**Inline electric cylinder, sold in sets of three**

**Who and why**
- A rental firm hires out servo-driven pushing stations to factories for short production runs and test rigs.
- It needs a direct-connection electric cylinder, with the servo motor in line with the rod. Stations are rebuilt every few weeks, often by people new to them.

**Performance, each cylinder**
- 100 mm stroke at 100 mm/s.
- 6.3 kN continuous and 8 kN peak, push and pull.
- Moves a 640 kg load on the station's own level guide, which takes all weight and side load. Level use only; no holding with the power off.
- Returns to a taught position within 0.1 mm from the same side.
- Coasting into either end at full speed must do no damage.

**Size and mass**
- At most 670 mm long, rod in.
- Mounts side by side at 130 mm pitch; at most 105 mm high without cable plugs.
- At most 14 kg, so that one person can fit it.

**Must fit**
- Station plate: 64 mm bore, entered by 5 mm, and four M8 holes on 98 x 64 mm.
- Load coupling: M30 x 2 female thread, 30 mm deep.
- The firm's 750 W, 220 V servo drives, one per cylinder.
- 24 V signals for home and both ends of travel, which can be reset from outside.

**Use and service**
- Dusty workshops, no water jets.
- Regreased without dismantling.
- Hirers mostly damage the rod's seal and thread. The firm's workshop must be able to replace both with hand tools.

**Volume, cost and maker**
- 150 sets a year (450 cylinders).
- Cost to make: at most €1,400 a cylinder.
- The maker is a small machine builder with general metalworking, fabrication and assembly. Outside suppliers offer castings, forgings, profiles, mouldings, heat treatment, coatings and standard drive parts.

## Design

**Getting 6.3 kN out of 750 W**

At 6.3 kN and 100 mm/s the rod delivers 630 W, so a 750 W drive leaves room for only about 16% of losses. That rules out a plain trapezoidal screw: at about half efficiency the same motor would push only 750 x 0.5 / 0.1 = 3,750 N. I need a ball screw.

I choose a 25 x 10 screw. At 100 mm/s it turns at 600 rpm, and at 6.3 kN it needs 6,300 x 0.010 / (2π x 0.9) = 11.1 N m. A motor that gives this directly is typically of the 130 mm frame, which breaks the 105 mm height. A 2 mm lead would suit a 3,000 rpm motor without gears, but its balls must be under 2 mm, against 3.5 here, and each would carry less than a third of the load. So I put a 5:1 planetary reducer between an 80 mm frame motor and the screw. The motor's 2.39 N m then gives 2.39 x 5 x 2π x 0.85 / 0.010 = 6.4 kN. For 8 kN it must give 3.0 N m.

The brief asks for repeatability, not for absolute accuracy over the stroke. With €1,400 to spend, that settles a rolled C7 screw and not a ground one. Motor, reducer and screw are all bought as units.

**Where the thrust goes**

When the rod pushes, the screw is pressed rearward. Two matched 7304 angular contact bearings, face to face, hold it both ways. A self-locking M20 x 1 nut clamps their inner rings and a threaded retainer their outer rings. The screw's own shoulder is only 25 across, so a steel collar of 28 carries the load to the inner ring.

I could house these bearings in a block of their own behind the barrel. I put them in a long nose on the rear cover instead: one turned piece then holds the bearings, the rear buffer and the spigot that centres everything in the barrel, and there is one joint fewer. The nose is thinnest, 3 mm, at the thread relief. There a pull of 8 kN gives 8,000 / 560 mm² = 14 MPa.

When the rod pushes, the force runs from the cover through four M8 screws into the barrel, and through four more into the front flange. Each takes at most 2 kN of it at the peak, or 55 MPa on its stress area, besides its preload.

**Rod, piston and the torque nobody asked for**

The rod is a tube, because the screw runs inside it: 47.9 mm outside, 40 bore, in C45, ground and hard chromed against dust and knocks. Its least section, at the rear pilot, sees 8,000 / 339 mm² = 24 MPa. A bronze bush 28 long guides it with 0.06 of play. The station's guide takes the side load.

The thread that hirers damage sits on a separate rod end, screwed into the tube by M42 x 1.5. Flats for a 41 spanner hold it while the load is tightened on.

The nut tries to turn the rod with the screw's full 11.1 N m. A splined or square rod would resist that, but it is harder to wipe clean. I keep the rod round and stop the piston inside the barrel with two acetal blocks in opposite keyways. At a radius of about 32.5 each takes 171 N on 124 mm², or 1.4 MPa. Two blocks make a pure couple, where a single one would push the piston sideways. The piston is 7075, runs on two PTFE bands and carries a ring magnet.

**One profile, and the rest from bar**

The barrel needs two keyways, slots for switches and four screw channels over 268 mm. Machining all that from solid 450 times a year is poor use of the money, so I buy an extrusion die. The keyways stay as extruded, 10.1 wide. The bore comes out at 62 and is cut to 63, with seats of 70 at both ends. The section is about 2,700 mm², so the barrel weighs about 2 kg in aluminium. Steel would add some 3.7 kg and break the 14 kg limit.

No other piece repays tooling at this volume. Covers, housing and motor plate are turned or milled in 6061 and anodised. The front flange is milled in C45, since it is bolted on and off every few weeks.

**Ends of travel**

The piston has 5 mm beyond the stroke at each end before a urethane buffer touches. Coasting at full speed, the 640 kg load holds 3.2 J, but the motor's rotor and input clamp, at 3,000 rpm, hold some 10 J. I size the buffers for 14 J.

Three magnetic switches sit in the barrel's lower slots and can be slid from outside. Each limit trips 2 mm past the stroke, which leaves 3 mm to the buffer. To stop evenly within that, the drive has 0.06 s.

**Coupling and motor**

A jaw coupling with a size 19 spider joins screw and reducer. It is good for 17 N m, against 14 at 8 kN. The motor could put twice that through it at its own peak, so the drive must be limited to 3.0 N m.

The coupling housing is 17 thick and has a plugged hole underneath for the hub's clamp screw. The motor plate has one on top for the reducer's input clamp. A damaged motor then comes off with one clamp screw and four M6. Its power and encoder sockets face up. The switch leads are clipped into their slots and end in keyed plugs.

**Dust, air and grease**

A double-lip wiper cleans the rod, O-rings close both barrel ends and a lip seal closes the drive side. The rod displaces about 180 cm³ of air a stroke, so the barrel breathes through a sintered plug underneath. Two ports under the barrel take grease with the rod at home. One faces a nipple in the piston that feeds the nut and the guide blocks; the other greases the rod just behind its bush.

**Building it**

The screw is built up first, with piston, greased bearings, rear cover, first hub, rod and rod end. Rod and rod end are tightened together, between the rod end's flats and those on the ball nut's flange, so the acetal blocks never see that torque. The barrel slides over, then front cover and flange go on. Coupling housing, reducer, motor plate and motor follow from behind, and the switches come last.

**Check against the brief**

- Stroke: met, 100 mm with 5 spare at each end.
- Speed: met, 3,000 / 5 / 60 x 10 = 100 mm/s.
- Thrust: 6.4 kN calculated, a margin of about 1% that rests on 85% efficiency and leaves some 80 N for the friction of wiper, bands and guide blocks; to be tested, as is the 8 kN peak. If it falls short, the motor must be stronger, and the firm's drives with it.
- 640 kg load: met. Guide friction of 0.1 takes 628 N, and reaching full speed in 0.1 s another 640 N. With the rotor and the drag, that is 1.3 of the motor's 2.39 N m.
- Return within 0.1 mm: to be tested.
- Coasting into an end: to be tested. Stopping 14 J in the front buffer's 1.5 mm takes 9.3 kN on average, above the 8 kN peak. I must first work out the highest force on screw, bearings and coupling, and thicken the buffer if they can't bear it. The buffers are not sized for a run-in under full power.
- Length: met, 602 mm of 670.
- Pitch: met, the flange is 116 wide, under 130.
- Height: met, 94.3 mm of 105.
- Mass: about 12.3 kg estimated; to be weighed.
- Station plate and load thread: met, with a 63.94 nose standing out 5, four 9 mm holes on 98 x 64, and an M30 x 2 stud 28 long.
- Drives: voltage and power match; the encoder's data link with them is to be tested.
- Signals: met by three 24 V switches, and reset from outside.
- Dust: to be tested.
- Greasing without dismantling: met for nut, guide blocks and rod, but only with the rod at home. The thrust bearings have no port and need none, because they are packed with grease as the screw is built up. Their speed factor is only 600 rpm x 36 mm mean diameter = 21,600, where bearing handbooks give a filling over 10,000 h even under heavy load. That is five years of single shifts without a pause.
- Seal: met. With the cylinder off its station, four screws release the flange and the front cover. A fitting sleeve takes the new wiper over the rod end's flats.
- Rod thread: to be tested. It needs only hand tools, but it is a bench job. Drive and barrel must come off to reach the nut's flats, and either of the rod's two locked threads may let go first. The one in the piston still needs a pin or a stronger threadlocker.
- Cost: not costed; parts and labour must be added up against €1,400 before release.

Three limits remain. There is no brake and the screw can be driven backward, so this cylinder must never lift. The coupling relies on a torque limit set in the rental firm's drive. That stays open until the firm, still to be asked, agrees to lock the setting. The life of screw and bearings at full thrust still has to be settled with their suppliers.

design.py (build123d, millimetres) builds the pieces and their assembly, and ends with product, the parts list, where each made piece names the folder of its shop programs. Its other words: bodies: what moves as one, the first standing still; joins: how the copies of a body hold; joints: a tree, each at 0 in the pose drawn; flexible: thin and springy; stops: copies that meet at the end of a range; couples: gears, screws, belts and cables; cables: drawn only; order: each copy with the way it comes from, and how far; show: about six seconds of the product at work; stands: false if it is held, hung or bolted down; mounted: what a wall, door or bench holds; carries: the load of its use; yearly: how many are made in a year; spec: the ratings, loads, sizes and flows of such a product; drives: what moves each axis; tools: tool points with their payload. Part 1 of 3:

FILE: design.py
"""Three inline servo electric cylinders, 80 mm frame: 750 W motor, 5:1 planetary reducer, 25 x 10 ball screw, 100 mm stroke, 6.3 kN on a level axis."""

import math

from build123d import *


# In one cylinder z runs along the axis from the barrel's front face toward the motor, and y is up.
# A name that ends in _AT is such a station, with the rod at home. A piece has z = 0 on its front face; a pilot stands ahead of that.

# ---- Fits and standard holes
LEAD_IN = 0.5  # chamfer on bores, spigots and shaft ends
EDGE_BREAK = 0.3
SLIP = 0.04  # play of pilots and hubs
WIDE_SLIP = 0.06  # play of turned pilots over 60 across
PRESS = 0.08  # interference of the bush, whose bore closes by half of it
CHROME, RUN = 0.015, 0.06  # plating on the rod, and its play in the pressed bush
BEARING_GRIP = 0.01  # k5 journals and M7 seats
CLEARANCE = {3: 3.4, 5: 5.5, 6: 6.6, 8: 9}  # ISO 273 medium
COUNTERBORE = {3: 6, 5: 9.5, 6: 11, 8: 14}
DOWEL_D, DOWEL_LENGTH, RING_DOWEL_LENGTH, DOWEL_DEPTH = 4, 10, 20, 5  # ISO 2338
DOWEL_ROOM_D, DOWEL_ROOM_DEPTH = 4.2, 6  # the pilot centres and the dowel only clocks, so its free end has play

# ---- The set and its ratings
SPACING = 116.2
ROD_OUT = (0, 8, 8)
STROKE, SPARE = 100, 5  # working stroke, and spare travel to each buffer
LEAD = 10
MOTOR_RPM = 3000
THRUST, THRUST_LIMIT = 6300, 8000

# ---- Front flange
FLANGE_W, FLANGE_H, FLANGE_T, FLANGE_CORNER = 116, 82, 18, 3
MOUNT_D, MOUNT_X, MOUNT_Y = 9, 98, 64
TIE_SQUARE, TIE_SINK, TIE_DEPTH = 62, 9, 24  # M8 screws into both ends of the barrel

# ---- Barrel
BARREL_W, BARREL_LENGTH, BARREL_CORNER = 80, 268, 5
SLOT_PITCH, SLOT_MOUTH, SLOT_DEPTH, SLOT_EDGE_R = 37, 5.2, 7, 1  # two switch slots a face
SLOT_W, SLOT_LIP, SLOT_FLOOR_R, DIE_RADIUS = 7.2, 2, 2.3, 0.4  # undercut for T-slot cylinder switches
BORE_D, EXTRUDED_BORE, CHANNEL_D = 63, 62, 6.8
SEAT_D, FRONT_SEAT, REAR_SEAT = 70, 9, 27
KEYWAY_W, KEYWAY_TOP = 10.1, 34.4  # two keyways, left as extruded, keep the piston from turning
BREATHER_AT, BREATHER_D, BREATHER_LENGTH, BREATHER_AF = 186, 5, 5, 8  # underneath
BREATHER_SINK_D, BREATHER_SINK = 13, 3
WINDOW_AT, WINDOW_LENGTH, WINDOW_W, WINDOW_DEPTH = 220, 34, 8, 3  # the switches drop into the lower slots here

# ---- Front cover, bush and seals
NOSE_D, NOSE_OUT = 64, 5
COLLAR_D, COLLAR_T, COLLAR_PLAY, COLLAR_RECESS = 74, 5, 0.2, 5.05  # the flange seats on the barrel and shuts the collar in
SPIGOT_GAP, SLEEVE_D = 1, 62.4
BUSH_D, BUSH_LENGTH = 54, 28
BUSH_GROOVE_D, BUSH_GROOVE_W, BUSH_GROOVE_Z = 50, 2.5, (7, 18.5)  # two grooves store the grease that the rod carries in
FRONT_COVER_AT, FRONT_COVER_LENGTH = -FLANGE_T - NOSE_OUT, 38
WIPER_D, WIPER_W, WIPER_LIP, WIPER_Z, WIPER_MOUTH, ROD_PASSAGE = 56, 5, 1.5, 2, 53, 49
LIP_GRIP = 1.2  # free lips of wiper and shaft seal, under their nominal diameter
O_RING_D, O_RING_CORD, O_GROOVE_W = 67, 2, 2.8  # squeezed 25%, in a groove filled to 75%
FRONT_O_RING_AT, REAR_O_RING_AT = 4.5, 246  # the rear one lies ahead of the hole for the coupling's screw

# ---- Rod and rod end
ROD_D, STUD_D, STUD_PITCH, STUD_LENGTH, SHOULDER_T = 48, 30, 2, 28, 14  # stud M30 x 2, ISO 261
FLATS_AF, FLATS_LENGTH = 40.8, 12  # a 41 spanner (ISO 272) holds the stud while the load is tightened on it
ROD_END_AT, ROD_END_TURN = -69, 45  # the flats stand where the thread comes tight
ROD_AT = ROD_END_AT + STUD_LENGTH + SHOULDER_T
ROD_GROUND_D = ROD_D - PRESS / 2 - RUN - 2 * CHROME
ROD_LENGTH, ROD_BORE, ROD_VENT_Z = 172, 40, 144  # the vent stays behind the wiper over the whole stroke
FINE_PITCH, RELIEF_W = 1.5, 4  # the large threads engage 8 to 11 turns, sheared at under 10 MPa by the thrust limit
PLUG_D, PLUG_LENGTH = 42, 17  # M42 x 1.5 between rod end and rod
TIP_ROOM_D, TIP_ROOM_DEPTH = 25, 6  # clears the screw's tip and its circlip with the rear buffer squeezed home
ROD_THREAD_LENGTH, ROD_PILOT_D, ROD_PILOT_LENGTH = 18, 46, 5  # M48 x 1.5 and a pilot in the piston
NUT_ROOM_D, NUT_ROOM_DEPTH = 41, 26

# ---- Piston
PISTON_AT, PISTON_LENGTH, PISTON_D = 124, 46, 62
ROD_SOCKET = ROD_AT + ROD_LENGTH - PISTON_AT
BAND_ROOT, BAND_W, BAND_Z, BAND_PLAY = 60, 6, (3, 38), 0.1
MAGNET_ROOT, MAGNET_D, MAGNET_W, MAGNET_Z = 55, 61, 4, 12
# Two guide blocks run the piston's whole length and bridge its bands and magnet. The rated 11.1 N m puts 171 N on the 124 mm2 of each
# greased flank: 1.4 MPa, and 0.14 MPa m/s at full speed. Their play in the keyways is 0.017 of the rod's travel.
BLOCK_W, BLOCK_H, BLOCK_FLOOR, BRIDGE_PLAY = 9.8, 6, 28, 0.15
BLOCK_FEED_Z, BLOCK_FEED_D, BLOCK_SCREW_PITCH, BLOCK_SINK = 28.5, 1.5, 10, 3.2
FRONT_BUFFER_D, FRONT_BUFFER_BORE, FRONT_BUFFER_T = 56, 46, 4  # stretched over the rod, with room to bulge; it stops the coasting drive and payload, 14 J, in 1.5
REAR_BUFFER_D, REAR_BUFFER_BORE, REAR_BUFFER_T, BUFFER_SINK = 39, 30, 9, 2
BUFFER_BARB_D, BUFFER_BARB = 37.8, 0.8  # a lip of the rear cover bites into the rear buffer

# ---- Greasing, every 100 km with the rod at home, through two plugged ports under the barrel
# The rear port faces a nipple in the piston, which feeds the ball nut and, by a groove round the nut, both guide blocks.
# The front port faces the rod just behind its bush.
NIPPLE_Z, NIPPLE_FLOOR, NIPPLE_SINK_D = 25, 27.5, 12
NIPPLE_D, NIPPLE_LENGTH, NIPPLE_AF, NIPPLE_HEAD, NIPPLE_BORE, NIPPLE_FUNNEL_D = 6, 6, 7, 3, 2, 5.5  # DIN 3405 A, M6
FEED_GROOVE_D, FEED_GROOVE_Z, FEED_GROOVE_W, NUT_FEED_D = 43, 24, 6, 4  # the nut is ordered with its grease hole in the body
NIPPLE_AT = PISTON_AT + NIPPLE_Z
PORTS_AT = (25, NIPPLE_AT)
PORT_D, PORT_PITCH, PORT_PLUG_LENGTH, PORT_HEAD_D, PORT_HEAD = 8, 1, 8, 12, 3  # DIN 908, M8 x 1

# ---- Ball screw 25 x 10 with a DIN 69051 form B nut
# When the front buffer touches, the nut has 5 of track left to the tip guide, which is more than the buffer is thick.
SCREW_D, BALL_D, TRACK_AT, TRACK_LENGTH, TRACK_LAND = 25, 3.5, 10, 180, 3
NUT_D, NUT_LENGTH, NUT_FLANGE_D, NUT_FLANGE_T, NUT_FLATS, NUT_CIRCLE = 40, 60, 62, 10, 48, 51
NUT_ANGLES, NUT_THREAD_DEPTH = (45, 90, 135, 225, 270, 315), 12
BUTTON_HEAD_D, BUTTON_HEAD_H = 10.5, 3.3  # low heads leave the rear buffer 3.7 to give
NUT_BACK_AT = PISTON_AT + PISTON_LENGTH + NUT_FLANGE_T
TIP_D, TIP_LENGTH = 15, 14
TIP_HEX_AF, TIP_HEX_DEPTH = 8, 8  # a key in the tip holds the screw while its locknut is tightened
TIP_GUIDE_D, TIP_GUIDE_LENGTH, VENT_D, VENT_CIRCLE = 39.7, 10, 3, 31
JOURNAL_D, DRIVE_END_D = 20, 16
THRUST_COLLAR_D, THRUST_COLLAR_T = 28, 8

# ---- Bearings (bore, outside, width, inner ring's outside) and circlips (seat, groove, thickness, groove width, far edge)
# The thrust bearings are a matched pair, face to face (DF). Their preload is ground in: locknut and retainer only clamp the rings solid.
THRUST_BEARING = (20, 52, 15, 33)  # 7304 BEGAP
OPEN_FACE_D, OPEN_FACE_DEPTH = 46, 3  # the outer ring's low shoulder, which looks toward the other bearing
GEAR_BEARING = (25, 47, 12, 32)  # 6005-2RS, whose seals keep the reducer's grease in
TIP_CLIP = (15, 14.3, 1, 1.1, 19.5)  # DIN 471
SHAFT_CLIP = (25, 23.9, 1.2, 1.3, 30)  # DIN 471
BORE_CLIP = (47, 49.5, 1.75, 1.85, 42)  # DIN 472
THRUST_AT = TRACK_AT + TRACK_LENGTH + THRUST_COLLAR_T
LOCKNUT_AT, LOCKNUT_D, LOCKNUT_T = THRUST_AT + 2 * THRUST_BEARING[2], 32, 9.6  # self-locking GUK M20 x 1; a pin socket takes it to 50 N m, which is 12 kN
LOCKNUT_COLLAR_D, LOCKNUT_COLLAR = 27, 3  # holds the nylon insert
LOCK_THREAD_AT = LOCKNUT_AT - 2

# ---- Rear cover: a square plate whose nose carries the thrust bearings inside the barrel
REAR_PLATE_T = 18
REAR_COVER_AT = NUT_BACK_AT + SPARE + REAR_BUFFER_T - BUFFER_SINK
REAR_NOSE = BARREL_LENGTH - REAR_COVER_AT
REAR_COVER_LENGTH = REAR_NOSE + REAR_PLATE_T
SCREW_PASSAGE, THRUST_SHOULDER_D, COUPLING_ROOM_D, NOSE_ACCESS_D = 31, 44, 57, 10
RETAINER_D, RETAINER_LENGTH, RETAINER_NOSE_D, RETAINER_NOSE, RETAINER_ROOM = 56, 18.5, 51.5, 3, 12.5  # M56 x 1.5
SEAL_D, SEAL_W, SEAL_STOP_D, SEAL_GRIP = 30, 5, 26, 0.2  # lip seal 20 x 30 x 5
SPANNER_D, SPANNER_CIRCLE, SPANNER_DEPTH = 4, 42, 3.5

# ---- Jaw coupling
SPACER_AT, SCREW_SPACER_T = 241, 9
GEAR_SPACER_D, GEAR_SPACER_T = 26, 2
HUB_D, HUB_LENGTH, JAW_GAP, JAW_LENGTH, JAW_ROOT_D, JAWS = 44, 18, 16, 14, 27, 3  # the gap is E of a size 19 curved-jaw coupling
SPIDER_D, SPIDER_BORE, SPIDER_W = 40, 18, 12  # size 19, good for 17 N m against 14 at the thrust limit
LEG_CIRCLE, LEG_W, LEG_CROWN_R = 33, 9, 8  # the jaws' hollow flanks cup the spider's crowned legs
SPIDER_PIP_D, SPIDER_PIP = 3, 1.9  # pips keep it midway between the hubs
COUPLING_AT = SPACER_AT + SCREW_SPACER_T
COUPLING_END_AT = COUPLING_AT + 2 * HUB_LENGTH + JAW_GAP
HUB_SCREW_X, HUB_SCREW_Z, HUB_SCREW_SEAT, SLIT_W = -15.5, 7, 5, 1.5
SCREW_KEY, GEAR_KEY = (5, 3, 2.3), (6, 3.5, 2.8)  # DIN 6885: width, depth in the shaft, depth in the hub
KEY_LENGTH, KEY_Z = 14, 9

# ---- Coupling housing
FRAME_W, FRAME_CORNER_D = 92, 119
HOUSING_AT, HOUSING_T = BARREL_LENGTH + REAR_PLATE_T, 17
HOUSING_BORE, PILOT_LENGTH, PILOT_ROOM = 50, 2.5, 3
HOUSING_SCREWS, HOUSING_SINK, HOUSING_THREAD_DEPTH = (66, 34), 11, 12  # four M6 into the rear cover
HOUSING_DOWEL = (0, 34.5)
ACCESS_THREAD, ACCESS_PITCH, ACCESS_D, ACCESS_DEPTH, ACCESS_PLUG_LENGTH = 10, 1, 9, 11, 8  # underneath, for a DIN 906 plug

# ---- Planetary reducer, 90 frame: a gear maker's sealed unit, from its output shaft to its adapter and input clamp
GEARBOX_AT, GEARBOX_FLANGE_T, GEARBOX_D, GEARBOX_LENGTH = HOUSING_AT + HOUSING_T, 10, 83, 42
GEARBOX_CIRCLE = 102
GEARBOX_PILOT_D, GEAR_SHOULDER_D, CARRIER_ROOM_D = 60, 41, 56
OUTPUT_BEARINGS_AT = (307, 322)
RING_AT, RING_T = GEARBOX_AT + GEARBOX_LENGTH, 10
RING_PILOT_D, RING_CIRCLE, RING_SINK, RING_THREAD_DEPTH = 64, 73, 15, 12  # four M5 through adapter and ring
MODULE, SUN_TEETH, PLANET_TEETH, PLANETS, BACKLASH, PRESSURE_ANGLE = 0.8, 18, 27, 3, 0.04, 20
RING_TEETH = SUN_TEETH + 2 * PLANET_TEETH
RATIO = 1 + RING_TEETH / SUN_TEETH
ORBIT = MODULE * (SUN_TEETH + PLANET_TEETH) / 2
CARRIER_AT, CARRIER_LENGTH = COUPLING_END_AT - HUB_LENGTH, 59
OUTPUT_D, CARRIER_D, CARRIER_T, ABUTMENT_D = 20, 52, 8, 28
PLANET_W, NEEDLE_BORE, NEEDLE_D, CUP_GRIP = 10, 8, 12, 0.015  # HK0810 in an N6 bore, on an h5 pin
WASHER_D, WASHER_T, PLANET_FLOAT = 14, 0.5, 0.2  # DIN 988
PIN_D, PIN_GRIP, PIN_PLAY, PIN_SHANK, PIN_HEAD_D, PIN_HEAD_T = 7, 0.03, 0.003, 7.5, 12, 1.5
PLANET_AT = CARRIER_AT + CARRIER_LENGTH + WASHER_T
SUN_W, SUN_NECK_D, SUN_LENGTH, SUN_SHOULDER_T = 10.5, 12, 60.5, 1.5
INPUT_BEARING_AT, SOCKET_DEPTH, SUN_SLOT_LENGTH = 371, 30, 19
CLAMP_AT, CLAMP_SCREW_X = 396, -18
CLAMP_D, CLAMP_W, CLAMP_SCREW_SEAT, CLAMP_NOSE_D = 52, 15, 7, 32
CLAMP_NOSE_AT = INPUT_BEARING_AT + GEAR_BEARING[2] + SHAFT_CLIP[2]  # its nose stops on the circlip, with the screw under the plug
CLAMP_SCREW_Z = CLAMP_AT - CLAMP_NOSE_AT
CLAMP_LENGTH = CLAMP_SCREW_Z + CLAMP_W / 2

# ---- Adapter and motor plate
ADAPTER_AT, ADAPTER_T, ADAPTER_CORNER_D, ADAPTER_CONE = RING_AT + RING_T, 30, 124, 10
DRIVER_HOLE_D = 9  # a straight driver reaches the reducer's flange screws through the adapter's corners
PLATE_AT, PLATE_T = ADAPTER_AT + ADAPTER_T, 25
PLATE_BORE, PLATE_SCREWS, PLATE_SINK, PLATE_THREAD_DEPTH = 58, (70, 44), 10, 12  # four M5 into the adapter
PLATE_DOWEL = (18, -36)
CAP_HOLE_D, CAP_D, CAP_H, CAP_LENGTH = 12, 14, 1.2, 6
CAP_RIB_D, CAP_RIBS = 12.6, 3

# ---- Servo motor, 80 frame: pilot 70 x 3, four holes on a 90 circle, shaft 19 x 35. Its stations (_Z) count from its mounting face.
MOTOR_AT = PLATE_AT + PLATE_T
MOTOR_W, MOTOR_CORNER, MOTOR_FLAT, MOTOR_RELIEF_R = 80, 5, 51, 6
MOTOR_PILOT_D, MOTOR_PILOT, MOTOR_CIRCLE, MOTOR_HOLE_D, MOTOR_THREAD_DEPTH = 70, 3, 90, 6.5, 14
MOTOR_SHAFT_D, MOTOR_SHAFT, MOTOR_KEYWAY = 19, 35, 25  # the keyway is open at the tip
MOTOR_KEY_Z = -17.5  # a short key lies between the ends of this keyway and of the sun shaft's slot
MOTOR_EAR_T, FRAME_Z, BELL_Z, CAP_Z, MOTOR_LENGTH = 8.5, 21, 88, 97.5, 123
ENCODER_CAP_D, ENCODER_CAP_DRAFT, ENCODER_CAP_WALL, CAP_EAR_D, CAP_EAR_T = 73, 1.5, 2, 7, 3
CAP_SCREW, BELL_SCREW, BELL_SCREW_SINK = (-21, 35.5), (22, 35.5), 1.5  # each four times round the axis
STATOR_D, STATOR_BORE, STATOR_Z, STATOR_LENGTH, STATOR_SLOTS, END_TURNS = 74, 44, 29, 40, 12, 7
STATOR_SLOT_D, STATOR_SLOT_BORE, STATOR_SLOT_MOUTH = 66, 46, 2  # one coil on each tooth, in slots that open to the air gap
WINDING_D, WINDING_BORE, ROTOR_D = 68, 45, 43
MOTOR_FRONT_BEARING, MOTOR_FRONT_BEARING_Z = (20, 47, 14), 4  # 6204
MOTOR_REAR_BEARING, MOTOR_REAR_BEARING_Z = (15, 35, 11), 84  # 6202
ENCODER_SHAFT_D, DISC_D, DISC_Z, BOARD_D, BOARD_T, BOARD_Z, BOARD_CIRCLE = 8, 36, 100, 52, 1.6, 108, 45
POWER_SOCKET, POWER_BASE, POWER_SHROUD, POWER_SCREWS = (-11.5, 78.5), (26, 17, 2), (15, 9, 5), (20.5, 12)
ENCODER_SOCKET, ENCODER_BASE, ENCODER_SHROUD = (12, 110), (27, 21, 41), (19, 14, 5)
SHROUD_CORNER, SHROUD_EDGE_R = 3, 1
DUST_CAP_WALL, DUST_CAP_PIP_D, DUST_CAP_PIP = 1, 3, 0.3  # the caps are pulled off when the cables are plugged in
LEAD_HOLE_D = 10  # under each socket

# ---- Front limit, home and rear limit switches in the lower slots
# Home switches at 0. Each limit switches 2 past the stroke and stays on into the buffer; a level payload stops in 1.7 from full speed.
SWITCH_LENGTH, SWITCH_PLAY, SWITCH_SCREW_Z = 26, 0.4, -9
OVERRUN, SWITCH_REACH = 2, 3  # a switch is on while the magnet is within its reach, either way
HOME_AT = PISTON_AT + MAGNET_Z + MAGNET_W / 2
SWITCHES = [(-SLOT_PITCH / 2, HOME_AT - STROKE - OVERRUN - SWITCH_REACH), (-SLOT_PITCH / 2, HOME_AT + SWITCH_REACH), (SLOT_PITCH / 2, HOME_AT + OVERRUN + SWITCH_REACH)]
SWITCH_LEAD_D, LEAD_CLIP_LENGTH, LEAD_CLIP_GRIP, LEAD_CLIPS_AT = 2.6, 8, 0.3, (85, 165, 165)
LEAD_CLIP_BARB = 0.5  # catches under each lip of the slot
SWITCH_PLUG, SWITCH_PLUG_X, SWITCH_PLUG_AT = (8, 4.5, 12), (-8, -SLOT_PITCH / 2, SLOT_PITCH / 2), 215

AXIS_HEIGHT = FRAME_W / 2


# ---- Hole patterns and turned contours
def grid(across, high):
    return [(i * across / 2, j * high / 2) for i, j in ((1, 1), (-1, 1), (-1, -1), (1, -1))]


def polar(radius, angle):
    return (radius * math.cos(math.radians(angle)), radius * math.sin(math.radians(angle)))


def circle_of(diameter, count=4, first=45):
    return [polar(diameter / 2, first + k * 360 / count) for k in range(count)]


def stepped(lands, start, chamfer, side):
    """The (diameter, z) corners of a row of lands (diameter, where it ends[, its own chamfer]), with each proud edge chamfered."""
    corners = []
    for k, (d, end, *own) in enumerate(lands):
        size = own[0] if own else chamfer
        rises = [side * (d - lands[n][0]) / 2 if 0 <= n < len(lands) else size for n in (k - 1, k + 1)]
        first, last = (min(max(rise, 0), size) for rise in rises)
        for corner in ((d - 2 * side * first, start), (d, start + first), (d, end - last), (d - 2 * side * last, end)):
            if not corners or math.dist(corner, corners[-1]) > 1e-6:
                corners.append(corner)
        start = end
    return corners


def shaft(*lands, start=0, chamfer=LEAD_IN):
    return stepped(lands, start, chamfer, 1)


def bore(*lands, start=0, chamfer=LEAD_IN):
    return stepped(lands, start, chamfer, -1)


def tip_diameter(teeth):
    return MODULE * (teeth + 2)


TIE_HOLES, MOUNT_HOLES = grid(TIE_SQUARE, TIE_SQUARE), grid(MOUNT_X, MOUNT_Y)
HOUSING_HOLES, PLATE_HOLES = grid(*HOUSING_SCREWS), grid(*PLATE_SCREWS)
GEARBOX_HOLES, MOTOR_HOLES = circle_of(GEARBOX_CIRCLE), circle_of(MOTOR_CIRCLE)
RING_HOLES, RING_DOWEL = circle_of(RING_CIRCLE, first=0), polar(RING_CIRCLE / 2, 60)
NUT_HOLES = [polar(NUT_CIRCLE / 2, angle) for angle in NUT_ANGLES]
PIN_HOLES, VENT_HOLES, SPANNER_HOLES = circle_of(2 * ORBIT, PLANETS, 0), circle_of(VENT_CIRCLE, 3, 90), circle_of(SPANNER_CIRCLE)
GAP_ANGLES, LEG_PITCH = [(k + 0.5) * 360 / JAWS for k in range(JAWS)], 180 / JAWS
BLOCK_SCREWS_Z = [BLOCK_FEED_Z + way * BLOCK_SCREW_PITCH / 2 for way in (-1, 1)]
# A bridge of the guide block is (z of its middle on the piston, width, height).
BLOCK_BRIDGES = [(z + width / 2, width + 2 * BRIDGE_PLAY, d / 2 + BRIDGE_PLAY - BLOCK_FLOOR)
                 for d, z, width in ((BORE_D - BAND_PLAY, BAND_Z[0], BAND_W), (MAGNET_D, MAGNET_Z, MAGNET_W), (BORE_D - BAND_PLAY, BAND_Z[1], BAND_W))]

# A groove is (diameter, z of its front wall, width).
ROD_END_LENGTH = STUD_LENGTH + SHOULDER_T + PLUG_LENGTH
ROD_END_OUTSIDE = shaft((STUD_D, STUD_LENGTH, 1.5), (ROD_GROUND_D, STUD_LENGTH + SHOULDER_T), (PLUG_D, ROD_END_LENGTH, 1.2))
STUD_RELIEF = (STUD_D - 1.5 * STUD_PITCH, STUD_LENGTH - RELIEF_W, RELIEF_W)
PLUG_RELIEF = (PLUG_D - 1.6 * FINE_PITCH, STUD_LENGTH + SHOULDER_T, RELIEF_W)

ROD_THREAD = (ROD_LENGTH - ROD_PILOT_LENGTH - ROD_THREAD_LENGTH, ROD_LENGTH - ROD_PILOT_LENGTH)
ROD_TAPPED = PLUG_LENGTH + 3
ROD_OUTSIDE = shaft((ROD_GROUND_D, ROD_THREAD[0]), (ROD_D, ROD_THREAD[1], 1.2), (ROD_PILOT_D - SLIP, ROD_LENGTH))
ROD_INSIDE = bore((PLUG_D, ROD_TAPPED), (ROD_BORE, ROD_LENGTH - NUT_ROOM_DEPTH, 0), (NUT_ROOM_D, ROD_LENGTH, EDGE_BREAK))

PISTON_OUTSIDE = shaft((PISTON_D, PISTON_LENGTH))
PISTON_RELIEF = (ROD_D + 0.4, ROD_SOCKET - 2 * RELIEF_W, RELIEF_W)
PISTON_INSIDE = bore((ROD_D, ROD_SOCKET - RELIEF_W), (ROD_PILOT_D, ROD_SOCKET, 0), (NUT_D, PISTON_LENGTH))
FEED_GROOVE = (FEED_GROOVE_D, FEED_GROOVE_Z, FEED_GROOVE_W)
PISTON_GROOVES = [(BAND_ROOT, BAND_Z[0], BAND_W), (MAGNET_ROOT, MAGNET_Z, MAGNET_W), (BAND_ROOT, BAND_Z[1], BAND_W)]

COVER_FACE = -FRONT_COVER_AT
FRONT_COVER_OUTSIDE = shaft((NOSE_D - WIDE_SLIP, COVER_FACE - COLLAR_T), (COLLAR_D - COLLAR_PLAY, COVER_FACE, EDGE_BREAK),
                            (SEAT_D - WIDE_SLIP, COVER_FACE + FRONT_SEAT - SPIGOT_GAP), (SLEEVE_D, FRONT_COVER_LENGTH))
FRONT_COVER_INSIDE = bore((WIPER_MOUTH, WIPER_Z + WIPER_W), (ROD_PASSAGE, FRONT_COVER_LENGTH - BUSH_LENGTH, 0), (BUSH_D, FRONT_COVER_LENGTH))
FRONT_O_GROOVE = (O_RING_D, COVER_FACE + FRONT_O_RING_AT - O_GROOVE_W / 2, O_GROOVE_W)
WIPER_GROOVE = (WIPER_D, WIPER_Z, WIPER_W)
BUSH_OUTSIDE, BUSH_INSIDE = shaft((BUSH_D + PRESS, BUSH_LENGTH)), bore((ROD_D, BUSH_LENGTH))
BUSH_GROOVES = [(BUSH_GROOVE_D, z, BUSH_GROOVE_W) for z in BUSH_GROOVE_Z]
BARREL_INSIDE = bore((SEAT_D, FRONT_SEAT), (BORE_D, BARREL_LENGTH - REAR_SEAT), (SEAT_D, BARREL_LENGTH), chamfer=0.8)

TIP_GUIDE_OUTSIDE, TIP_GUIDE_INSIDE = shaft((TIP_GUIDE_D, TIP_GUIDE_LENGTH, 1)), bore((TIP_D, TIP_GUIDE_LENGTH, EDGE_BREAK))
THRUST_COLLAR_OUTSIDE, THRUST_COLLAR_INSIDE = shaft((THRUST_COLLAR_D, THRUST_COLLAR_T)), bore((JOURNAL_D, THRUST_COLLAR_T, EDGE_BREAK))
SCREW_SPACER_OUTSIDE, SCREW_SPACER_INSIDE = shaft((JOURNAL_D, SCREW_SPACER_T)), bore((DRIVE_END_D, SCREW_SPACER_T, EDGE_BREAK))
GEAR_SPACER_OUTSIDE, GEAR_SPACER_INSIDE = shaft((GEAR_SPACER_D, GEAR_SPACER_T, EDGE_BREAK)), bore((OUTPUT_D, GEAR_SPACER_T, EDGE_BREAK))

THRUST_Z, RETAINER_Z = THRUST_AT - REAR_COVER_AT, LOCKNUT_AT - REAR_COVER_AT
RETAINER_RELIEF = (RETAINER_D + 0.4, RETAINER_Z - 1, RELIEF_W)
REAR_COVER_OUTSIDE = shaft((SLEEVE_D, REAR_NOSE - REAR_SEAT + SPIGOT_GAP), (SEAT_D - WIDE_SLIP, REAR_NOSE), (BARREL_W - 2, REAR_NOSE + 1, 0))
REAR_COVER_INSIDE = bore((BUFFER_BARB_D, BUFFER_SINK, EDGE_BREAK), (SCREW_PASSAGE, THRUST_Z - 1), (THRUST_SHOULDER_D, THRUST_Z, 0), (THRUST_BEARING[1], RETAINER_RELIEF[1]),
                         (RETAINER_D, RETAINER_Z + RETAINER_LENGTH), (COUPLING_ROOM_D, REAR_COVER_LENGTH))
REAR_O_GROOVE = (O_RING_D, REAR_O_RING_AT - REAR_COVER_AT - O_GROOVE_W / 2, O_GROOVE_W)
BUFFER_GROOVE = (REAR_BUFFER_D, BUFFER_BARB, BUFFER_SINK - BUFFER_BARB)
NOSE_ACCESS_Z = COUPLING_AT + HUB_SCREW_Z - REAR_COVER_AT  # this hole is open once the barrel is drawn 20 forward
RETAINER_OUTSIDE = shaft((RETAINER_NOSE_D, RETAINER_NOSE, EDGE_BREAK), (RETAINER_D, RETAINER_LENGTH, 1.2))
RETAINER_INSIDE = bore((THRUST_SHOULDER_D, RETAINER_ROOM, EDGE_BREAK), (SEAL_STOP_D, RETAINER_LENGTH - SEAL_W, 0), (SEAL_D, RETAINER_LENGTH))

HUB_OUTSIDE = shaft((HUB_D, HUB_LENGTH + JAW_LENGTH))
HUB_INSIDE = {d: bore((d, HUB_LENGTH), (JAW_ROOT_D, HUB_LENGTH + JAW_LENGTH)) for d in (DRIVE_END_D, OUTPUT_D)}
ACCESS_Z = COUPLING_END_AT - HUB_SCREW_Z - HOUSING_AT
HOUSING_OUTSIDE = shaft((COUPLING_ROOM_D - SLIP, 0), (FRAME_CORNER_D, HOUSING_T), start=-PILOT_LENGTH)
HOUSING_INSIDE = bore((HOUSING_BORE, HOUSING_T - PILOT_ROOM), (GEARBOX_PILOT_D, HOUSING_T), start=-PILOT_LENGTH)

GEAR_JOURNAL_D, GEAR_SEAT_D, GEAR_BEARING_W = GEAR_BEARING[0], GEAR_BEARING[1] - BEARING_GRIP, GEAR_BEARING[2]
GEARBOX_OUTSIDE = shaft((GEARBOX_PILOT_D - SLIP, 0), (FRAME_CORNER_D, GEARBOX_FLANGE_T), (GEARBOX_D, GEARBOX_LENGTH), start=-PILOT_LENGTH)
GEARBOX_INSIDE = bore((GEAR_SEAT_D, OUTPUT_BEARINGS_AT[0] + GEAR_BEARING_W - GEARBOX_AT), (GEAR_SHOULDER_D, OUTPUT_BEARINGS_AT[1] - GEARBOX_AT, EDGE_BREAK),
                      (GEAR_SEAT_D, OUTPUT_BEARINGS_AT[1] + GEAR_BEARING_W - GEARBOX_AT), (CARRIER_ROOM_D, GEARBOX_LENGTH - PILOT_ROOM),
                      (RING_PILOT_D, GEARBOX_LENGTH), start=-PILOT_LENGTH)
RING_OUTSIDE = shaft((RING_PILOT_D - WIDE_SLIP, 0, EDGE_BREAK), (FRAME_W, RING_T), (RING_PILOT_D - WIDE_SLIP, RING_T + PILOT_LENGTH, EDGE_BREAK), start=-PILOT_LENGTH)
RING_TIP_D, RING_ROOT_D = MODULE * (RING_TEETH - 1.5), MODULE * (RING_TEETH + 2.5)  # short tips clear the planets' root fillets
CARRIER_OUTSIDE = shaft((OUTPUT_D - SLIP / 2, HUB_LENGTH + GEAR_SPACER_T), (GEAR_JOURNAL_D + BEARING_GRIP, OUTPUT_BEARINGS_AT[1] + GEAR_BEARING_W - CARRIER_AT),
                        (ABUTMENT_D, CARRIER_LENGTH - CARRIER_T, 0), (CARRIER_D, CARRIER_LENGTH))
CARRIER_GROOVE = (SHAFT_CLIP[1], OUTPUT_BEARINGS_AT[0] - SHAFT_CLIP[3] - CARRIER_AT, SHAFT_CLIP[3])
PLANET_OUTSIDE, PLANET_INSIDE = shaft((tip_diameter(PLANET_TEETH), PLANET_W, EDGE_BREAK)), bore((NEEDLE_D - CUP_GRIP, PLANET_W, EDGE_BREAK))
PIN_HEAD_Z = PIN_SHANK + PLANET_W + 2 * WASHER_T + PLANET_FLOAT
PIN_OUTSIDE = shaft((PIN_D + PIN_GRIP, PIN_SHANK), (NEEDLE_BORE - PIN_PLAY, PIN_HEAD_Z, 0), (PIN_HEAD_D, PIN_HEAD_Z + PIN_HEAD_T, EDGE_BREAK))
SUN_JOURNAL_Z = INPUT_BEARING_AT - PLANET_AT
SUN_GROOVE = (SHAFT_CLIP[1], SUN_JOURNAL_Z + GEAR_BEARING_W, SHAFT_CLIP[3])
SUN_NECK = (SUN_NECK_D, SUN_W, SUN_JOURNAL_Z - SUN_SHOULDER_T - SUN_W)
SUN_OUTSIDE = shaft((tip_diameter(SUN_TEETH), SUN_JOURNAL_Z - SUN_SHOULDER_T, EDGE_BREAK), (ABUTMENT_D, SUN_JOURNAL_Z),
                    (GEAR_JOURNAL_D + BEARING_GRIP, SUN_GROOVE[1], 0), (GEAR_JOURNAL_D - SLIP, SUN_LENGTH))
SUN_INSIDE = bore((0, SUN_LENGTH - SOCKET_DEPTH, 0), (MOTOR_SHAFT_D, SUN_LENGTH))
CLAMP_OUTSIDE, CLAMP_INSIDE = shaft((CLAMP_NOSE_D, CLAMP_LENGTH - CLAMP_W), (CLAMP_D, CLAMP_LENGTH)), bore((GEAR_JOURNAL_D, CLAMP_LENGTH))

ADAPTER_OUTSIDE = [(FRAME_W - 1, 0), (ADAPTER_CORNER_D, ADAPTER_CONE), *shaft((ADAPTER_CORNER_D, ADAPTER_T), (PLATE_BORE - SLIP, ADAPTER_T + PILOT_LENGTH))[2:]]
ADAPTER_INSIDE = bore((RING_PILOT_D, PILOT_ROOM), (GEAR_SHOULDER_D, INPUT_BEARING_AT - ADAPTER_AT), (GEAR_SEAT_D, ADAPTER_T + PILOT_LENGTH))
ADAPTER_GROOVE = (BORE_CLIP[1], INPUT_BEARING_AT + GEAR_BEARING_W - ADAPTER_AT, BORE_CLIP[3])
PLATE_OUTSIDE = shaft((ADAPTER_CORNER_D, PLATE_T))
PLATE_INSIDE = bore((PLATE_BORE, PLATE_T - MOTOR_PILOT - LEAD_IN), (MOTOR_PILOT_D, PLATE_T))


# ---- Sketches that several pieces share
def half_section(outside, inside=None):
    """What lies between two turned contours, ready to revolve about z."""
    inside = inside or [(0, outside[0][1]), (0, outside[-1][1])]
    with BuildSketch(Plane.XZ) as section:
        Polygon(*[(d / 2, z) for d, z in outside + inside[::-1]], align=None)
    return section.sketch


def ring_section(d1, d2, z, width):
    """A plain ring or groove between two diameters, ready to revolve about z."""
    small, large = sorted((d1, d2))
    return half_section([(large, z), (large, z + width)], [(small, z), (small, z + width)])


def discs(places, diameter, plane=Plane.XY):
    with BuildSketch(plane) as sketch:
        with Locations(*places):
            Circle(diameter / 2)
    return sketch.sketch


def level(z):
    return Plane.XY.offset(z)


def above(x, y, z):
    """A plane that faces up; its own y runs along the axis."""
    return Plane((x, y, z), x_dir=(1, 0, 0), z_dir=(0, 1, 0))


def key_outline(plane, length, width):
    with BuildSketch(plane) as outline:
        SlotOverall(length, width, rotation=90)
    return outline.sketch


def sectors(angles, span, radius, z):
    """Wedges from the axis, each span degrees wide."""
    with BuildSketch(level(z)) as wedges:
        for angle in angles:
            Polygon(polar(1, angle - span / 2), polar(radius, angle - span / 2), polar(radius, angle + span / 2), polar(1, angle + span / 2), align=None)
    return wedges.sketch


def spider_legs(z):
    """The crowned legs of the coupling's spider, each between two arcs."""
    offset = LEG_CROWN_R - LEG_W / 2
    with BuildSketch() as leg:
        for side, mode in ((1, Mode.ADD), (-1, Mode.INTERSECT)):
            with Locations((0, side * offset)):
                Circle(LEG_CROWN_R, mode=mode)
    with BuildSketch(level(z)) as legs:
        with PolarLocations(LEG_CIRCLE / 2, 2 * JAWS, LEG_PITCH / 2):
            add(leg.sketch)
    return legs.sketch


def gear_outline(teeth, root_d, tip_d, thinning):
    """Involute teeth, the first of them on +x."""
    pitch_r, pressure = MODULE * teeth / 2, math.radians(PRESSURE_ANGLE)
    base_r = pitch_r * math.cos(pressure)
    foot_r = max(base_r, root_d / 2)
    flank = []
    for share in (0, 0.1, 0.3, 0.6, 1):
        r = foot_r + share * (tip_d / 2 - foot_r)
        roll = math.acos(base_r / r)
        half = (math.pi * MODULE / 2 - thinning) / (2 * pitch_r) + math.tan(pressure) - pressure - math.tan(roll) + roll
        flank.append((r, math.degrees(half)))
    foot, tip, step = flank[0][1], flank[-1][1], 360 / teeth
    with BuildLine() as tooth:
        for side in (-1, 1):
            Spline(*[polar(r, side * half) for r, half in flank])
            if foot_r > root_d / 2:
                Line(polar(root_d / 2, side * foot), polar(foot_r, side * foot))
        CenterArc((0, 0), tip_d / 2, -tip, 2 * tip)
        CenterArc((0, 0), root_d / 2, foot, step - 2 * foot)
    return Face(Wire([edge.rotate(Axis.Z, k * step) for k in range(teeth) for edge in tooth.edges()]))


def tooth_gaps(teeth):
    """What the hob takes out of a blank."""
    outline = gear_outline(teeth, MODULE * (teeth - 2.5), tip_diameter(teeth) + 0.2, BACKLASH)
    with BuildSketch() as gaps:
        Circle(tip_diameter(teeth) / 2 + 1)
        add(outline, mode=Mode.SUBTRACT)
    return gaps.sketch


def ring_gear_opening():
    """The toothed bore, with one of the ring's teeth on +x."""
    return gear_outline(RING_TEETH, RING_TIP_D, RING_ROOT_D, -BACKLASH).rotate(Axis.Z, 180 / RING_TEETH)


def slot_section(play, height):
    """A switch slot standing on y = 0, or with play the switch that fits it."""
    with BuildSketch() as slot:
        with Locations((0, play)):
            Rectangle(SLOT_W - play, SLOT_DEPTH - SLOT_LIP - play, align=(Align.CENTER, Align.MIN))
        fillet(slot.vertices().group_by(Axis.Y)[0], SLOT_FLOOR_R)
        fillet(slot.vertices().group_by(Axis.Y)[-1], DIE_RADIUS)
        with Locations((0, height)):
            Rectangle(SLOT_MOUTH - play, 2 * SLOT_LIP, align=(Align.CENTER, Align.MAX))
    return slot.sketch


def barrel_section():
    slot = slot_section(0, SLOT_DEPTH + 1)
    with BuildSketch() as section:
        RectangleRounded(BARREL_W, BARREL_W, BARREL_CORNER)
        with PolarLocations(0, 4):
            with Locations(*[(x, BARREL_W / 2 - SLOT_DEPTH) for x in (-SLOT_PITCH / 2, SLOT_PITCH / 2)]):
                add(slot, mode=Mode.SUBTRACT)
        lips = [v for v in section.vertices() if max(abs(v.X), abs(v.Y)) > BARREL_W / 2 - 0.1 and min(abs(v.X), abs(v.Y)) < SLOT_PITCH / 2 + SLOT_W]
        fillet(lips, SLOT_EDGE_R)
        Circle(EXTRUDED_BORE / 2, mode=Mode.SUBTRACT)
        RectangleRounded(2 * KEYWAY_TOP, KEYWAY_W, DIE_RADIUS, mode=Mode.SUBTRACT)
        with Locations(*TIE_HOLES):
            Circle(CHANNEL_D / 2, mode=Mode.SUBTRACT)
    return section.sketch


def flange_outline():
    with BuildSketch() as outline:
        Rectangle(FLANGE_W, FLANGE_H)
        chamfer(outline.vertices(), FLANGE_CORNER)
    return outline.sketch


def frame_flats(front, back):
    """What is milled off the four sides of a turned blank to square it, with both edges chamfered; each is extruded along its own side."""
    flat, far = FRAME_W / 2, FRAME_W
    with BuildSketch(Plane.YZ) as cut:
        Polygon((flat - LEAD_IN, front), (far, front), (far, back), (flat - LEAD_IN, back), (flat, back - LEAD_IN), (flat, front + LEAD_IN), align=None)
    return [cut.sketch.face().rotate(Axis.Z, angle) for angle in (0, 90, 180, 270)]


def motor_outline(z):
    """The motor's square, with its corners relieved for the mounting screws."""
    with BuildSketch(level(z)) as outline:
        Rectangle(MOTOR_W, MOTOR_W)
        with Locations(*grid(MOTOR_FLAT + MOTOR_W, MOTOR_FLAT + MOTOR_W)):
            RectangleRounded(MOTOR_W, MOTOR_W, MOTOR_RELIEF_R, mode=Mode.SUBTRACT)
        fillet([v for v in outline.vertices() if max(abs(v.X), abs(v.Y)) > MOTOR_W / 2 - 0.1], 0.8)
    return outline.sketch


def four_times(x, y):
    return [(x, y), (-y, x), (-x, -y), (y, -x)]


ON_FACE = (Align.CENTER, Align.CENTER, Align.MIN)


# ---- Made pieces: the cylinder
def make_front_flange():
    with BuildPart() as flange:
        extrude(flange_outline(), FLANGE_T)
        chamfer(flange.edges().filter_by(Axis.Z, reverse=True), LEAD_IN)
        revolve(half_section(bore((NOSE_D, FLANGE_T - COLLAR_RECESS), (COLLAR_D, FLANGE_T))), Axis.Z, mode=Mode.SUBTRACT)
        extrude(discs(MOUNT_HOLES, MOUNT_D), FLANGE_T, mode=Mode.SUBTRACT)
        extrude(discs(TIE_HOLES, CLEARANCE[8]), FLANGE_T, mode=Mode.SUBTRACT)
        extrude(discs(TIE_HOLES, COUNTERBORE[8]), TIE_SINK, mode=Mode.SUBTRACT)
    return flange.part


def make_barrel():
    with BuildPart() as barrel:
        extrude(barrel_section(), BARREL_LENGTH)
        revolve(half_section(BARREL_INSIDE), Axis.Z, mode=Mode.SUBTRACT)
        extrude(discs(TIE_HOLES, 8), TIE_DEPTH, mode=Mode.SUBTRACT)
        extrude(discs(TIE_HOLES, 8, level(BARREL_LENGTH)), -TIE_DEPTH, mode=Mode.SUBTRACT)
        extrude(discs([(0, 0)], BREATHER_D, above(0, 0, BREATHER_AT)), -BARREL_W, mode=Mode.SUBTRACT)
        extrude(discs([(0, 0)], BREATHER_SINK_D, above(0, -BARREL_W / 2, BREATHER_AT)), BREATHER_SINK, mode=Mode.SUBTRACT)
        for station in PORTS_AT:
            extrude(discs([(0, 0)], PORT_D, above(0, 0, station)), -BARREL_W, mode=Mode.SUBTRACT)
        for x in (-SLOT_PITCH / 2, SLOT_PITCH / 2):
            extrude(key_outline(above(x, -BARREL_W / 2, WINDOW_AT), WINDOW_LENGTH, WINDOW_W), WINDOW_DEPTH, mode=Mode.SUBTRACT)
    return barrel.part


def make_front_cover():
    with BuildPart() as cover:
        revolve(half_section(FRONT_COVER_OUTSIDE, FRONT_COVER_INSIDE), Axis.Z)
        revolve(ring_section(SEAT_D, *FRONT_O_GROOVE), Axis.Z, mode=Mode.SUBTRACT)
        revolve(ring_section(ROD_D, *WIPER_GROOVE), Axis.Z, mode=Mode.SUBTRACT)
    return cover.part


def make_rod_bush():
    with BuildPart() as bush:
        revolve(half_section(BUSH_OUTSIDE, BUSH_INSIDE), Axis.Z)
        for groove in BUSH_GROOVES:
            revolve(ring_section(ROD_BORE, *groove), Axis.Z, mode=Mode.SUBTRACT)
    return bush.part


def make_rod():
    with BuildPart() as rod:
        revolve(half_section(ROD_OUTSIDE, ROD_INSIDE), Axis.Z)
        extrude(discs([(0, 0)], VENT_D, above(0, 0, ROD_VENT_Z)), ROD_D, mode=Mode.SUBTRACT)
    return rod.part


def make_rod_end():
    with BuildPart() as end:
        revolve(half_section(ROD_END_OUTSIDE), Axis.Z)
        for relief in (STUD_RELIEF, PLUG_RELIEF):
            revolve(ring_section(ROD_D, *relief), Axis.Z, mode=Mode.SUBTRACT)
        with BuildSketch(level(STUD_LENGTH)):
            with GridLocations(FLATS_AF + ROD_D, 0, 2, 1):
                Rectangle(ROD_D, ROD_D)
        extrude(amount=FLATS_LENGTH, mode=Mode.SUBTRACT)
        extrude(discs([(0, 0)], TIP_ROOM_D, level(ROD_END_LENGTH)), -TIP_ROOM_DEPTH, mode=Mode.SUBTRACT)
    return end.part


def make_piston():
    with BuildPart() as piston:
        revolve(half_section(PISTON_OUTSIDE, PISTON_INSIDE), Axis.Z)
        for groove in (PISTON_RELIEF, FEED_GROOVE):
            revolve(ring_section(SCREW_D, *groove), Axis.Z, mode=Mode.SUBTRACT)
        for groove in PISTON_GROOVES:
            revolve(ring_section(BORE_D, *groove), Axis.Z, mode=Mode.SUBTRACT)
        extrude(discs(NUT_HOLES, 6, level(PISTON_LENGTH)), -NUT_THREAD_DEPTH, mode=Mode.SUBTRACT)
        for side in (1, -1):
            floor = Plane((side * BLOCK_FLOOR, 0, 0), x_dir=(0, side, 0), z_dir=(side, 0, 0))
            with BuildSketch(floor):
                Rectangle(BLOCK_W, PISTON_LENGTH, align=(Align.CENTER, Align.MIN))
            extrude(amount=BLOCK_H, mode=Mode.SUBTRACT)
            extrude(discs([(0, z) for z in BLOCK_SCREWS_Z], 3, floor), -BLOCK_FLOOR / 2, mode=Mode.SUBTRACT)
            extrude(discs([(0, BLOCK_FEED_Z)], BLOCK_FEED_D, floor), -BLOCK_FLOOR / 2, mode=Mode.SUBTRACT)
        nipple_seat = above(0, -NIPPLE_FLOOR, NIPPLE_Z)
        extrude(discs([(0, 0)], NIPPLE_SINK_D, nipple_seat), -NIPPLE_FLOOR, mode=Mode.SUBTRACT)
        extrude(discs([(0, 0)], NIPPLE_D, nipple_seat), NIPPLE_FLOOR, mode=Mode.SUBTRACT)
    return piston.part


def make_guide_block():
    """It lies on z = 0; its y counts from the piston's front face."""
    with BuildPart() as block:
        with BuildSketch() as outline:
            Rectangle(BLOCK_W - SLIP, PISTON_LENGTH, align=(Align.CENTER, Align.MIN))
            chamfer(outline.vertices(), LEAD_IN)
        extrude(amount=BLOCK_H)
        for y, width, height in BLOCK_BRIDGES:
            with Locations((0, y)):
                Box(BLOCK_W, width, height, align=ON_FACE, mode=Mode.SUBTRACT)
        with Locations(*[(0, y, BLOCK_H) for y in BLOCK_SCREWS_Z]):
            CounterBoreHole(CLEARANCE[3] / 2, COUNTERBORE[3] / 2, BLOCK_SINK)
        extrude(discs([(0, BLOCK_FEED_Z)], BLOCK_FEED_D), BLOCK_H, mode=Mode.SUBTRACT)
    return block.part


def make_tip_guide():
    with BuildPart() as guide:
        revolve(half_section(TIP_GUIDE_OUTSIDE, TIP_GUIDE_INSIDE), Axis.Z)
        extrude(discs(VENT_HOLES, VENT_D), TIP_GUIDE_LENGTH, mode=Mode.SUBTRACT)
    return guide.part


def make_thrust_collar():
    with BuildPart() as collar:
        revolve(half_section(THRUST_COLLAR_OUTSIDE, THRUST_COLLAR_INSIDE), Axis.Z)
    return collar.part


def make_rear_cover():
    with BuildPart() as cover:
        with BuildSketch(level(REAR_NOSE)):
            RectangleRounded(BARREL_W, BARREL_W, BARREL_CORNER)
        extrude(amount=REAR_PLATE_T)
        chamfer(cover.edges().group_by(Axis.Z)[-1], LEAD_IN)
        revolve(half_section(REAR_COVER_OUTSIDE), Axis.Z)
        revolve(half_section(REAR_COVER_INSIDE), Axis.Z, mode=Mode.SUBTRACT)
        revolve(ring_section(SEAT_D, *REAR_O_GROOVE), Axis.Z, mode=Mode.SUBTRACT)
        for groove in (BUFFER_GROOVE, RETAINER_RELIEF):
            revolve(ring_section(SCREW_PASSAGE, *groove), Axis.Z, mode=Mode.SUBTRACT)
        back = level(REAR_COVER_LENGTH)
        with Locations(*[(x, y, REAR_COVER_LENGTH) for x, y in TIE_HOLES]):
            CounterBoreHole(CLEARANCE[8] / 2, COUNTERBORE[8] / 2, TIE_SINK, REAR_PLATE_T)
        extrude(discs(HOUSING_HOLES, 6, back), -HOUSING_THREAD_DEPTH, mode=Mode.SUBTRACT)
        extrude(discs([HOUSING_DOWEL], DOWEL_D, back), -DOWEL_DEPTH, mode=Mode.SUBTRACT)
        extrude(discs([(0, 0)], NOSE_ACCESS_D, above(-HUB_SCREW_X, 0, NOSE_ACCESS_Z)), -BARREL_W, mode=Mode.SUBTRACT)
    return cover.part


def make_bearing_retainer():
    with BuildPart() as retainer:
        revolve(half_section(RETAINER_OUTSIDE, RETAINER_INSIDE), Axis.Z)
        extrude(discs(SPANNER_HOLES, SPANNER_D, level(RETAINER_LENGTH)), -SPANNER_DEPTH, mode=Mode.SUBTRACT)
    return retainer.part


def make_screw_spacer():
    with BuildPart() as spacer:
        revolve(half_section(SCREW_SPACER_OUTSIDE, SCREW_SPACER_INSIDE), Axis.Z)
    return spacer.part


# ---- Made pieces: the coupling
def slit_clamp(blank, radius, length, screw, x, z, seat):
    """A hub slit on its -x side, with a screw across the slit and a notch for its head."""
    with BuildPart() as clamp:
        add(blank)
        Box(radius, SLIT_W, length, align=(Align.MAX, Align.CENTER, Align.MIN), mode=Mode.SUBTRACT)
        extrude(discs([(0, 0)], screw, above(x, 0, z)), -radius, mode=Mode.SUBTRACT)
        extrude(discs([(0, 0)], CLEARANCE[screw], above(x, 0, z)), radius, mode=Mode.SUBTRACT)
        with BuildSketch(above(-radius, seat, z)):
            SlotCenterToCenter(2 * (radius + x), COUNTERBORE[screw])
        extrude(amount=radius, mode=Mode.SUBTRACT)
    return clamp.part


def coupling_hub(shaft_d, key):
    with BuildPart() as hub:
        revolve(half_section(HUB_OUTSIDE, HUB_INSIDE[shaft_d]), Axis.Z)
        extrude(sectors(GAP_ANGLES, LEG_PITCH, HUB_D, HUB_LENGTH), JAW_LENGTH, mode=Mode.SUBTRACT)
        extrude(spider_legs(HUB_LENGTH), JAW_LENGTH, mode=Mode.SUBTRACT)
        Box(shaft_d / 2 + key[2], key[0], HUB_LENGTH, align=(Align.MIN, Align.CENTER, Align.MIN), mode=Mode.SUBTRACT)
    return slit_clamp(hub.part, HUB_D / 2, HUB_LENGTH, 5, HUB_SCREW_X, HUB_SCREW_Z, HUB_SCREW_SEAT)


def make_screw_hub():
    return coupling_hub(DRIVE_END_D, SCREW_KEY)


def make_gearbox_hub():
    return coupling_hub(OUTPUT_D, GEAR_KEY)

def make_gearbox_spacer():
    with BuildPart() as spacer:
        revolve(half_section(GEAR_SPACER_OUTSIDE, GEAR_SPACER_INSIDE), Axis.Z)
    return spacer.part


def make_coupling_housing():
    with BuildPart() as housing:
        revolve(half_section(HOUSING_OUTSIDE, HOUSING_INSIDE), Axis.Z)
        for flat in frame_flats(0, HOUSING_T):
            extrude(flat, FRAME_W, both=True, mode=Mode.SUBTRACT)
        with Locations(*[(x, y, HOUSING_T) for x, y in HOUSING_HOLES]):
            CounterBoreHole(CLEARANCE[6] / 2, COUNTERBORE[6] / 2, HOUSING_SINK)
        extrude(discs(GEARBOX_HOLES, 6), HOUSING_T, mode=Mode.SUBTRACT)
        extrude(discs([HOUSING_DOWEL], DOWEL_ROOM_D), DOWEL_ROOM_DEPTH, mode=Mode.SUBTRACT)
        underside = above(HUB_SCREW_X, -FRAME_W / 2, ACCESS_Z)
        extrude(discs([(0, 0)], ACCESS_D, underside), FRAME_W / 2, mode=Mode.SUBTRACT)
        extrude(discs([(0, 0)], ACCESS_THREAD, underside), ACCESS_DEPTH, mode=Mode.SUBTRACT)
    return housing.part


# ---- Made piece: the plate that suits the reducer to the motor
def make_motor_plate():
    with BuildPart() as plate:
        revolve(half_section(PLATE_OUTSIDE, PLATE_INSIDE), Axis.Z)
        for flat in frame_flats(0, PLATE_T):
            extrude(flat, FRAME_W, both=True, mode=Mode.SUBTRACT)
        with Locations(*[(x, y, PLATE_T) for x, y in PLATE_HOLES]):
            CounterBoreHole(CLEARANCE[5] / 2, COUNTERBORE[5] / 2, PLATE_SINK)
        extrude(discs(MOTOR_HOLES, 6, level(PLATE_T)), -MOTOR_THREAD_DEPTH, mode=Mode.SUBTRACT)
        extrude(discs([PLATE_DOWEL], DOWEL_ROOM_D), DOWEL_ROOM_DEPTH, mode=Mode.SUBTRACT)
        extrude(discs([(0, 0)], CAP_HOLE_D, above(CLAMP_SCREW_X, 0, CLAMP_AT - PLATE_AT)), FRAME_W, mode=Mode.SUBTRACT)
    return plate.part


# ---- Bought: the reducer
def make_gearbox_housing():
    with BuildPart() as housing:
        revolve(half_section(GEARBOX_OUTSIDE, GEARBOX_INSIDE), Axis.Z)
        for flat in frame_flats(0, GEARBOX_FLANGE_T):
            extrude(flat, FRAME_W, both=True, mode=Mode.SUBTRACT)
        extrude(discs(GEARBOX_HOLES, CLEARANCE[6]), GEARBOX_FLANGE_T, mode=Mode.SUBTRACT)
        extrude(discs(RING_HOLES, 5, level(GEARBOX_LENGTH)), -RING_THREAD_DEPTH, mode=Mode.SUBTRACT)
        extrude(discs([RING_DOWEL], DOWEL_D, level(GEARBOX_LENGTH)), -DOWEL_DEPTH, mode=Mode.SUBTRACT)
    return housing.part


def make_ring_gear():
    with BuildPart() as ring:
        revolve(half_section(RING_OUTSIDE), Axis.Z)
        extrude(ring_gear_opening(), 2 * RING_T, both=True, mode=Mode.SUBTRACT)
        extrude(discs(RING_HOLES, CLEARANCE[5]), RING_T, mode=Mode.SUBTRACT)
        extrude(discs([RING_DOWEL], DOWEL_D), RING_T, mode=Mode.SUBTRACT)
    return ring.part


def make_carrier():
    with BuildPart() as carrier:
        revolve(half_section(CARRIER_OUTSIDE), Axis.Z)
        revolve(ring_section(ABUTMENT_D, *CARRIER_GROOVE), Axis.Z, mode=Mode.SUBTRACT)
        extrude(discs(PIN_HOLES, PIN_D, level(CARRIER_LENGTH)), -CARRIER_T - 1, mode=Mode.SUBTRACT)
        extrude(key_outline(above(0, OUTPUT_D / 2 - GEAR_KEY[1], HUB_LENGTH - KEY_Z), KEY_LENGTH, GEAR_KEY[0]), GEAR_KEY[0], mode=Mode.SUBTRACT)
    return carrier.part


def make_planet():
    with BuildPart() as planet:
        revolve(half_section(PLANET_OUTSIDE, PLANET_INSIDE), Axis.Z)
        extrude(tooth_gaps(PLANET_TEETH), PLANET_W, mode=Mode.SUBTRACT)
    return planet.part


def make_planet_pin():
    with BuildPart() as pin:
        revolve(half_section(PIN_OUTSIDE), Axis.Z)
    return pin.part


def make_sun_shaft():
    with BuildPart() as sun:
        revolve(half_section(SUN_OUTSIDE, SUN_INSIDE), Axis.Z)
        for groove in (SUN_NECK, SUN_GROOVE):
            revolve(ring_section(ABUTMENT_D, *groove), Axis.Z, mode=Mode.SUBTRACT)
        extrude(tooth_gaps(SUN_TEETH), SUN_W, mode=Mode.SUBTRACT)
        extrude(key_outline(above(0, 0, SUN_LENGTH), 2 * SUN_SLOT_LENGTH, GEAR_KEY[0]), ABUTMENT_D, both=True, mode=Mode.SUBTRACT)
    return sun.part


def make_clamp_collar():
    with BuildPart() as collar:
        revolve(half_section(CLAMP_OUTSIDE, CLAMP_INSIDE), Axis.Z)
        # A pin in the sleeve's free slot clocks the collar: with the motor's key up, the screw stands under the plug.
        extrude(discs([(0, 0)], GEAR_KEY[0] - SLIP, above(0, -MOTOR_SHAFT_D / 2 - LEAD_IN, CLAMP_SCREW_Z)), -GEAR_KEY[0])
    return slit_clamp(collar.part, CLAMP_D / 2, CLAMP_LENGTH, 6, CLAMP_SCREW_X, CLAMP_SCREW_Z, CLAMP_SCREW_SEAT)


def make_adapter():
    with BuildPart() as adapter:
        revolve(half_section(ADAPTER_OUTSIDE, ADAPTER_INSIDE), Axis.Z)
        revolve(ring_section(GEAR_SHOULDER_D, *ADAPTER_GROOVE), Axis.Z, mode=Mode.SUBTRACT)
        for flat in frame_flats(-1, ADAPTER_T):
            extrude(flat, FRAME_W, both=True, mode=Mode.SUBTRACT)
        with Locations(*[(x, y, ADAPTER_T) for x, y in RING_HOLES]):
            CounterBoreHole(CLEARANCE[5] / 2, COUNTERBORE[5] / 2, RING_SINK)
        extrude(discs(PLATE_HOLES, 5, level(ADAPTER_T)), -PLATE_THREAD_DEPTH, mode=Mode.SUBTRACT)
        extrude(discs([PLATE_DOWEL], DOWEL_D, level(ADAPTER_T)), -DOWEL_DEPTH, mode=Mode.SUBTRACT)
        extrude(discs([RING_DOWEL], DOWEL_D), DOWEL_DEPTH, mode=Mode.SUBTRACT)
        extrude(discs(GEARBOX_HOLES, DRIVER_HOLE_D), ADAPTER_T, mode=Mode.SUBTRACT)
    return adapter.part
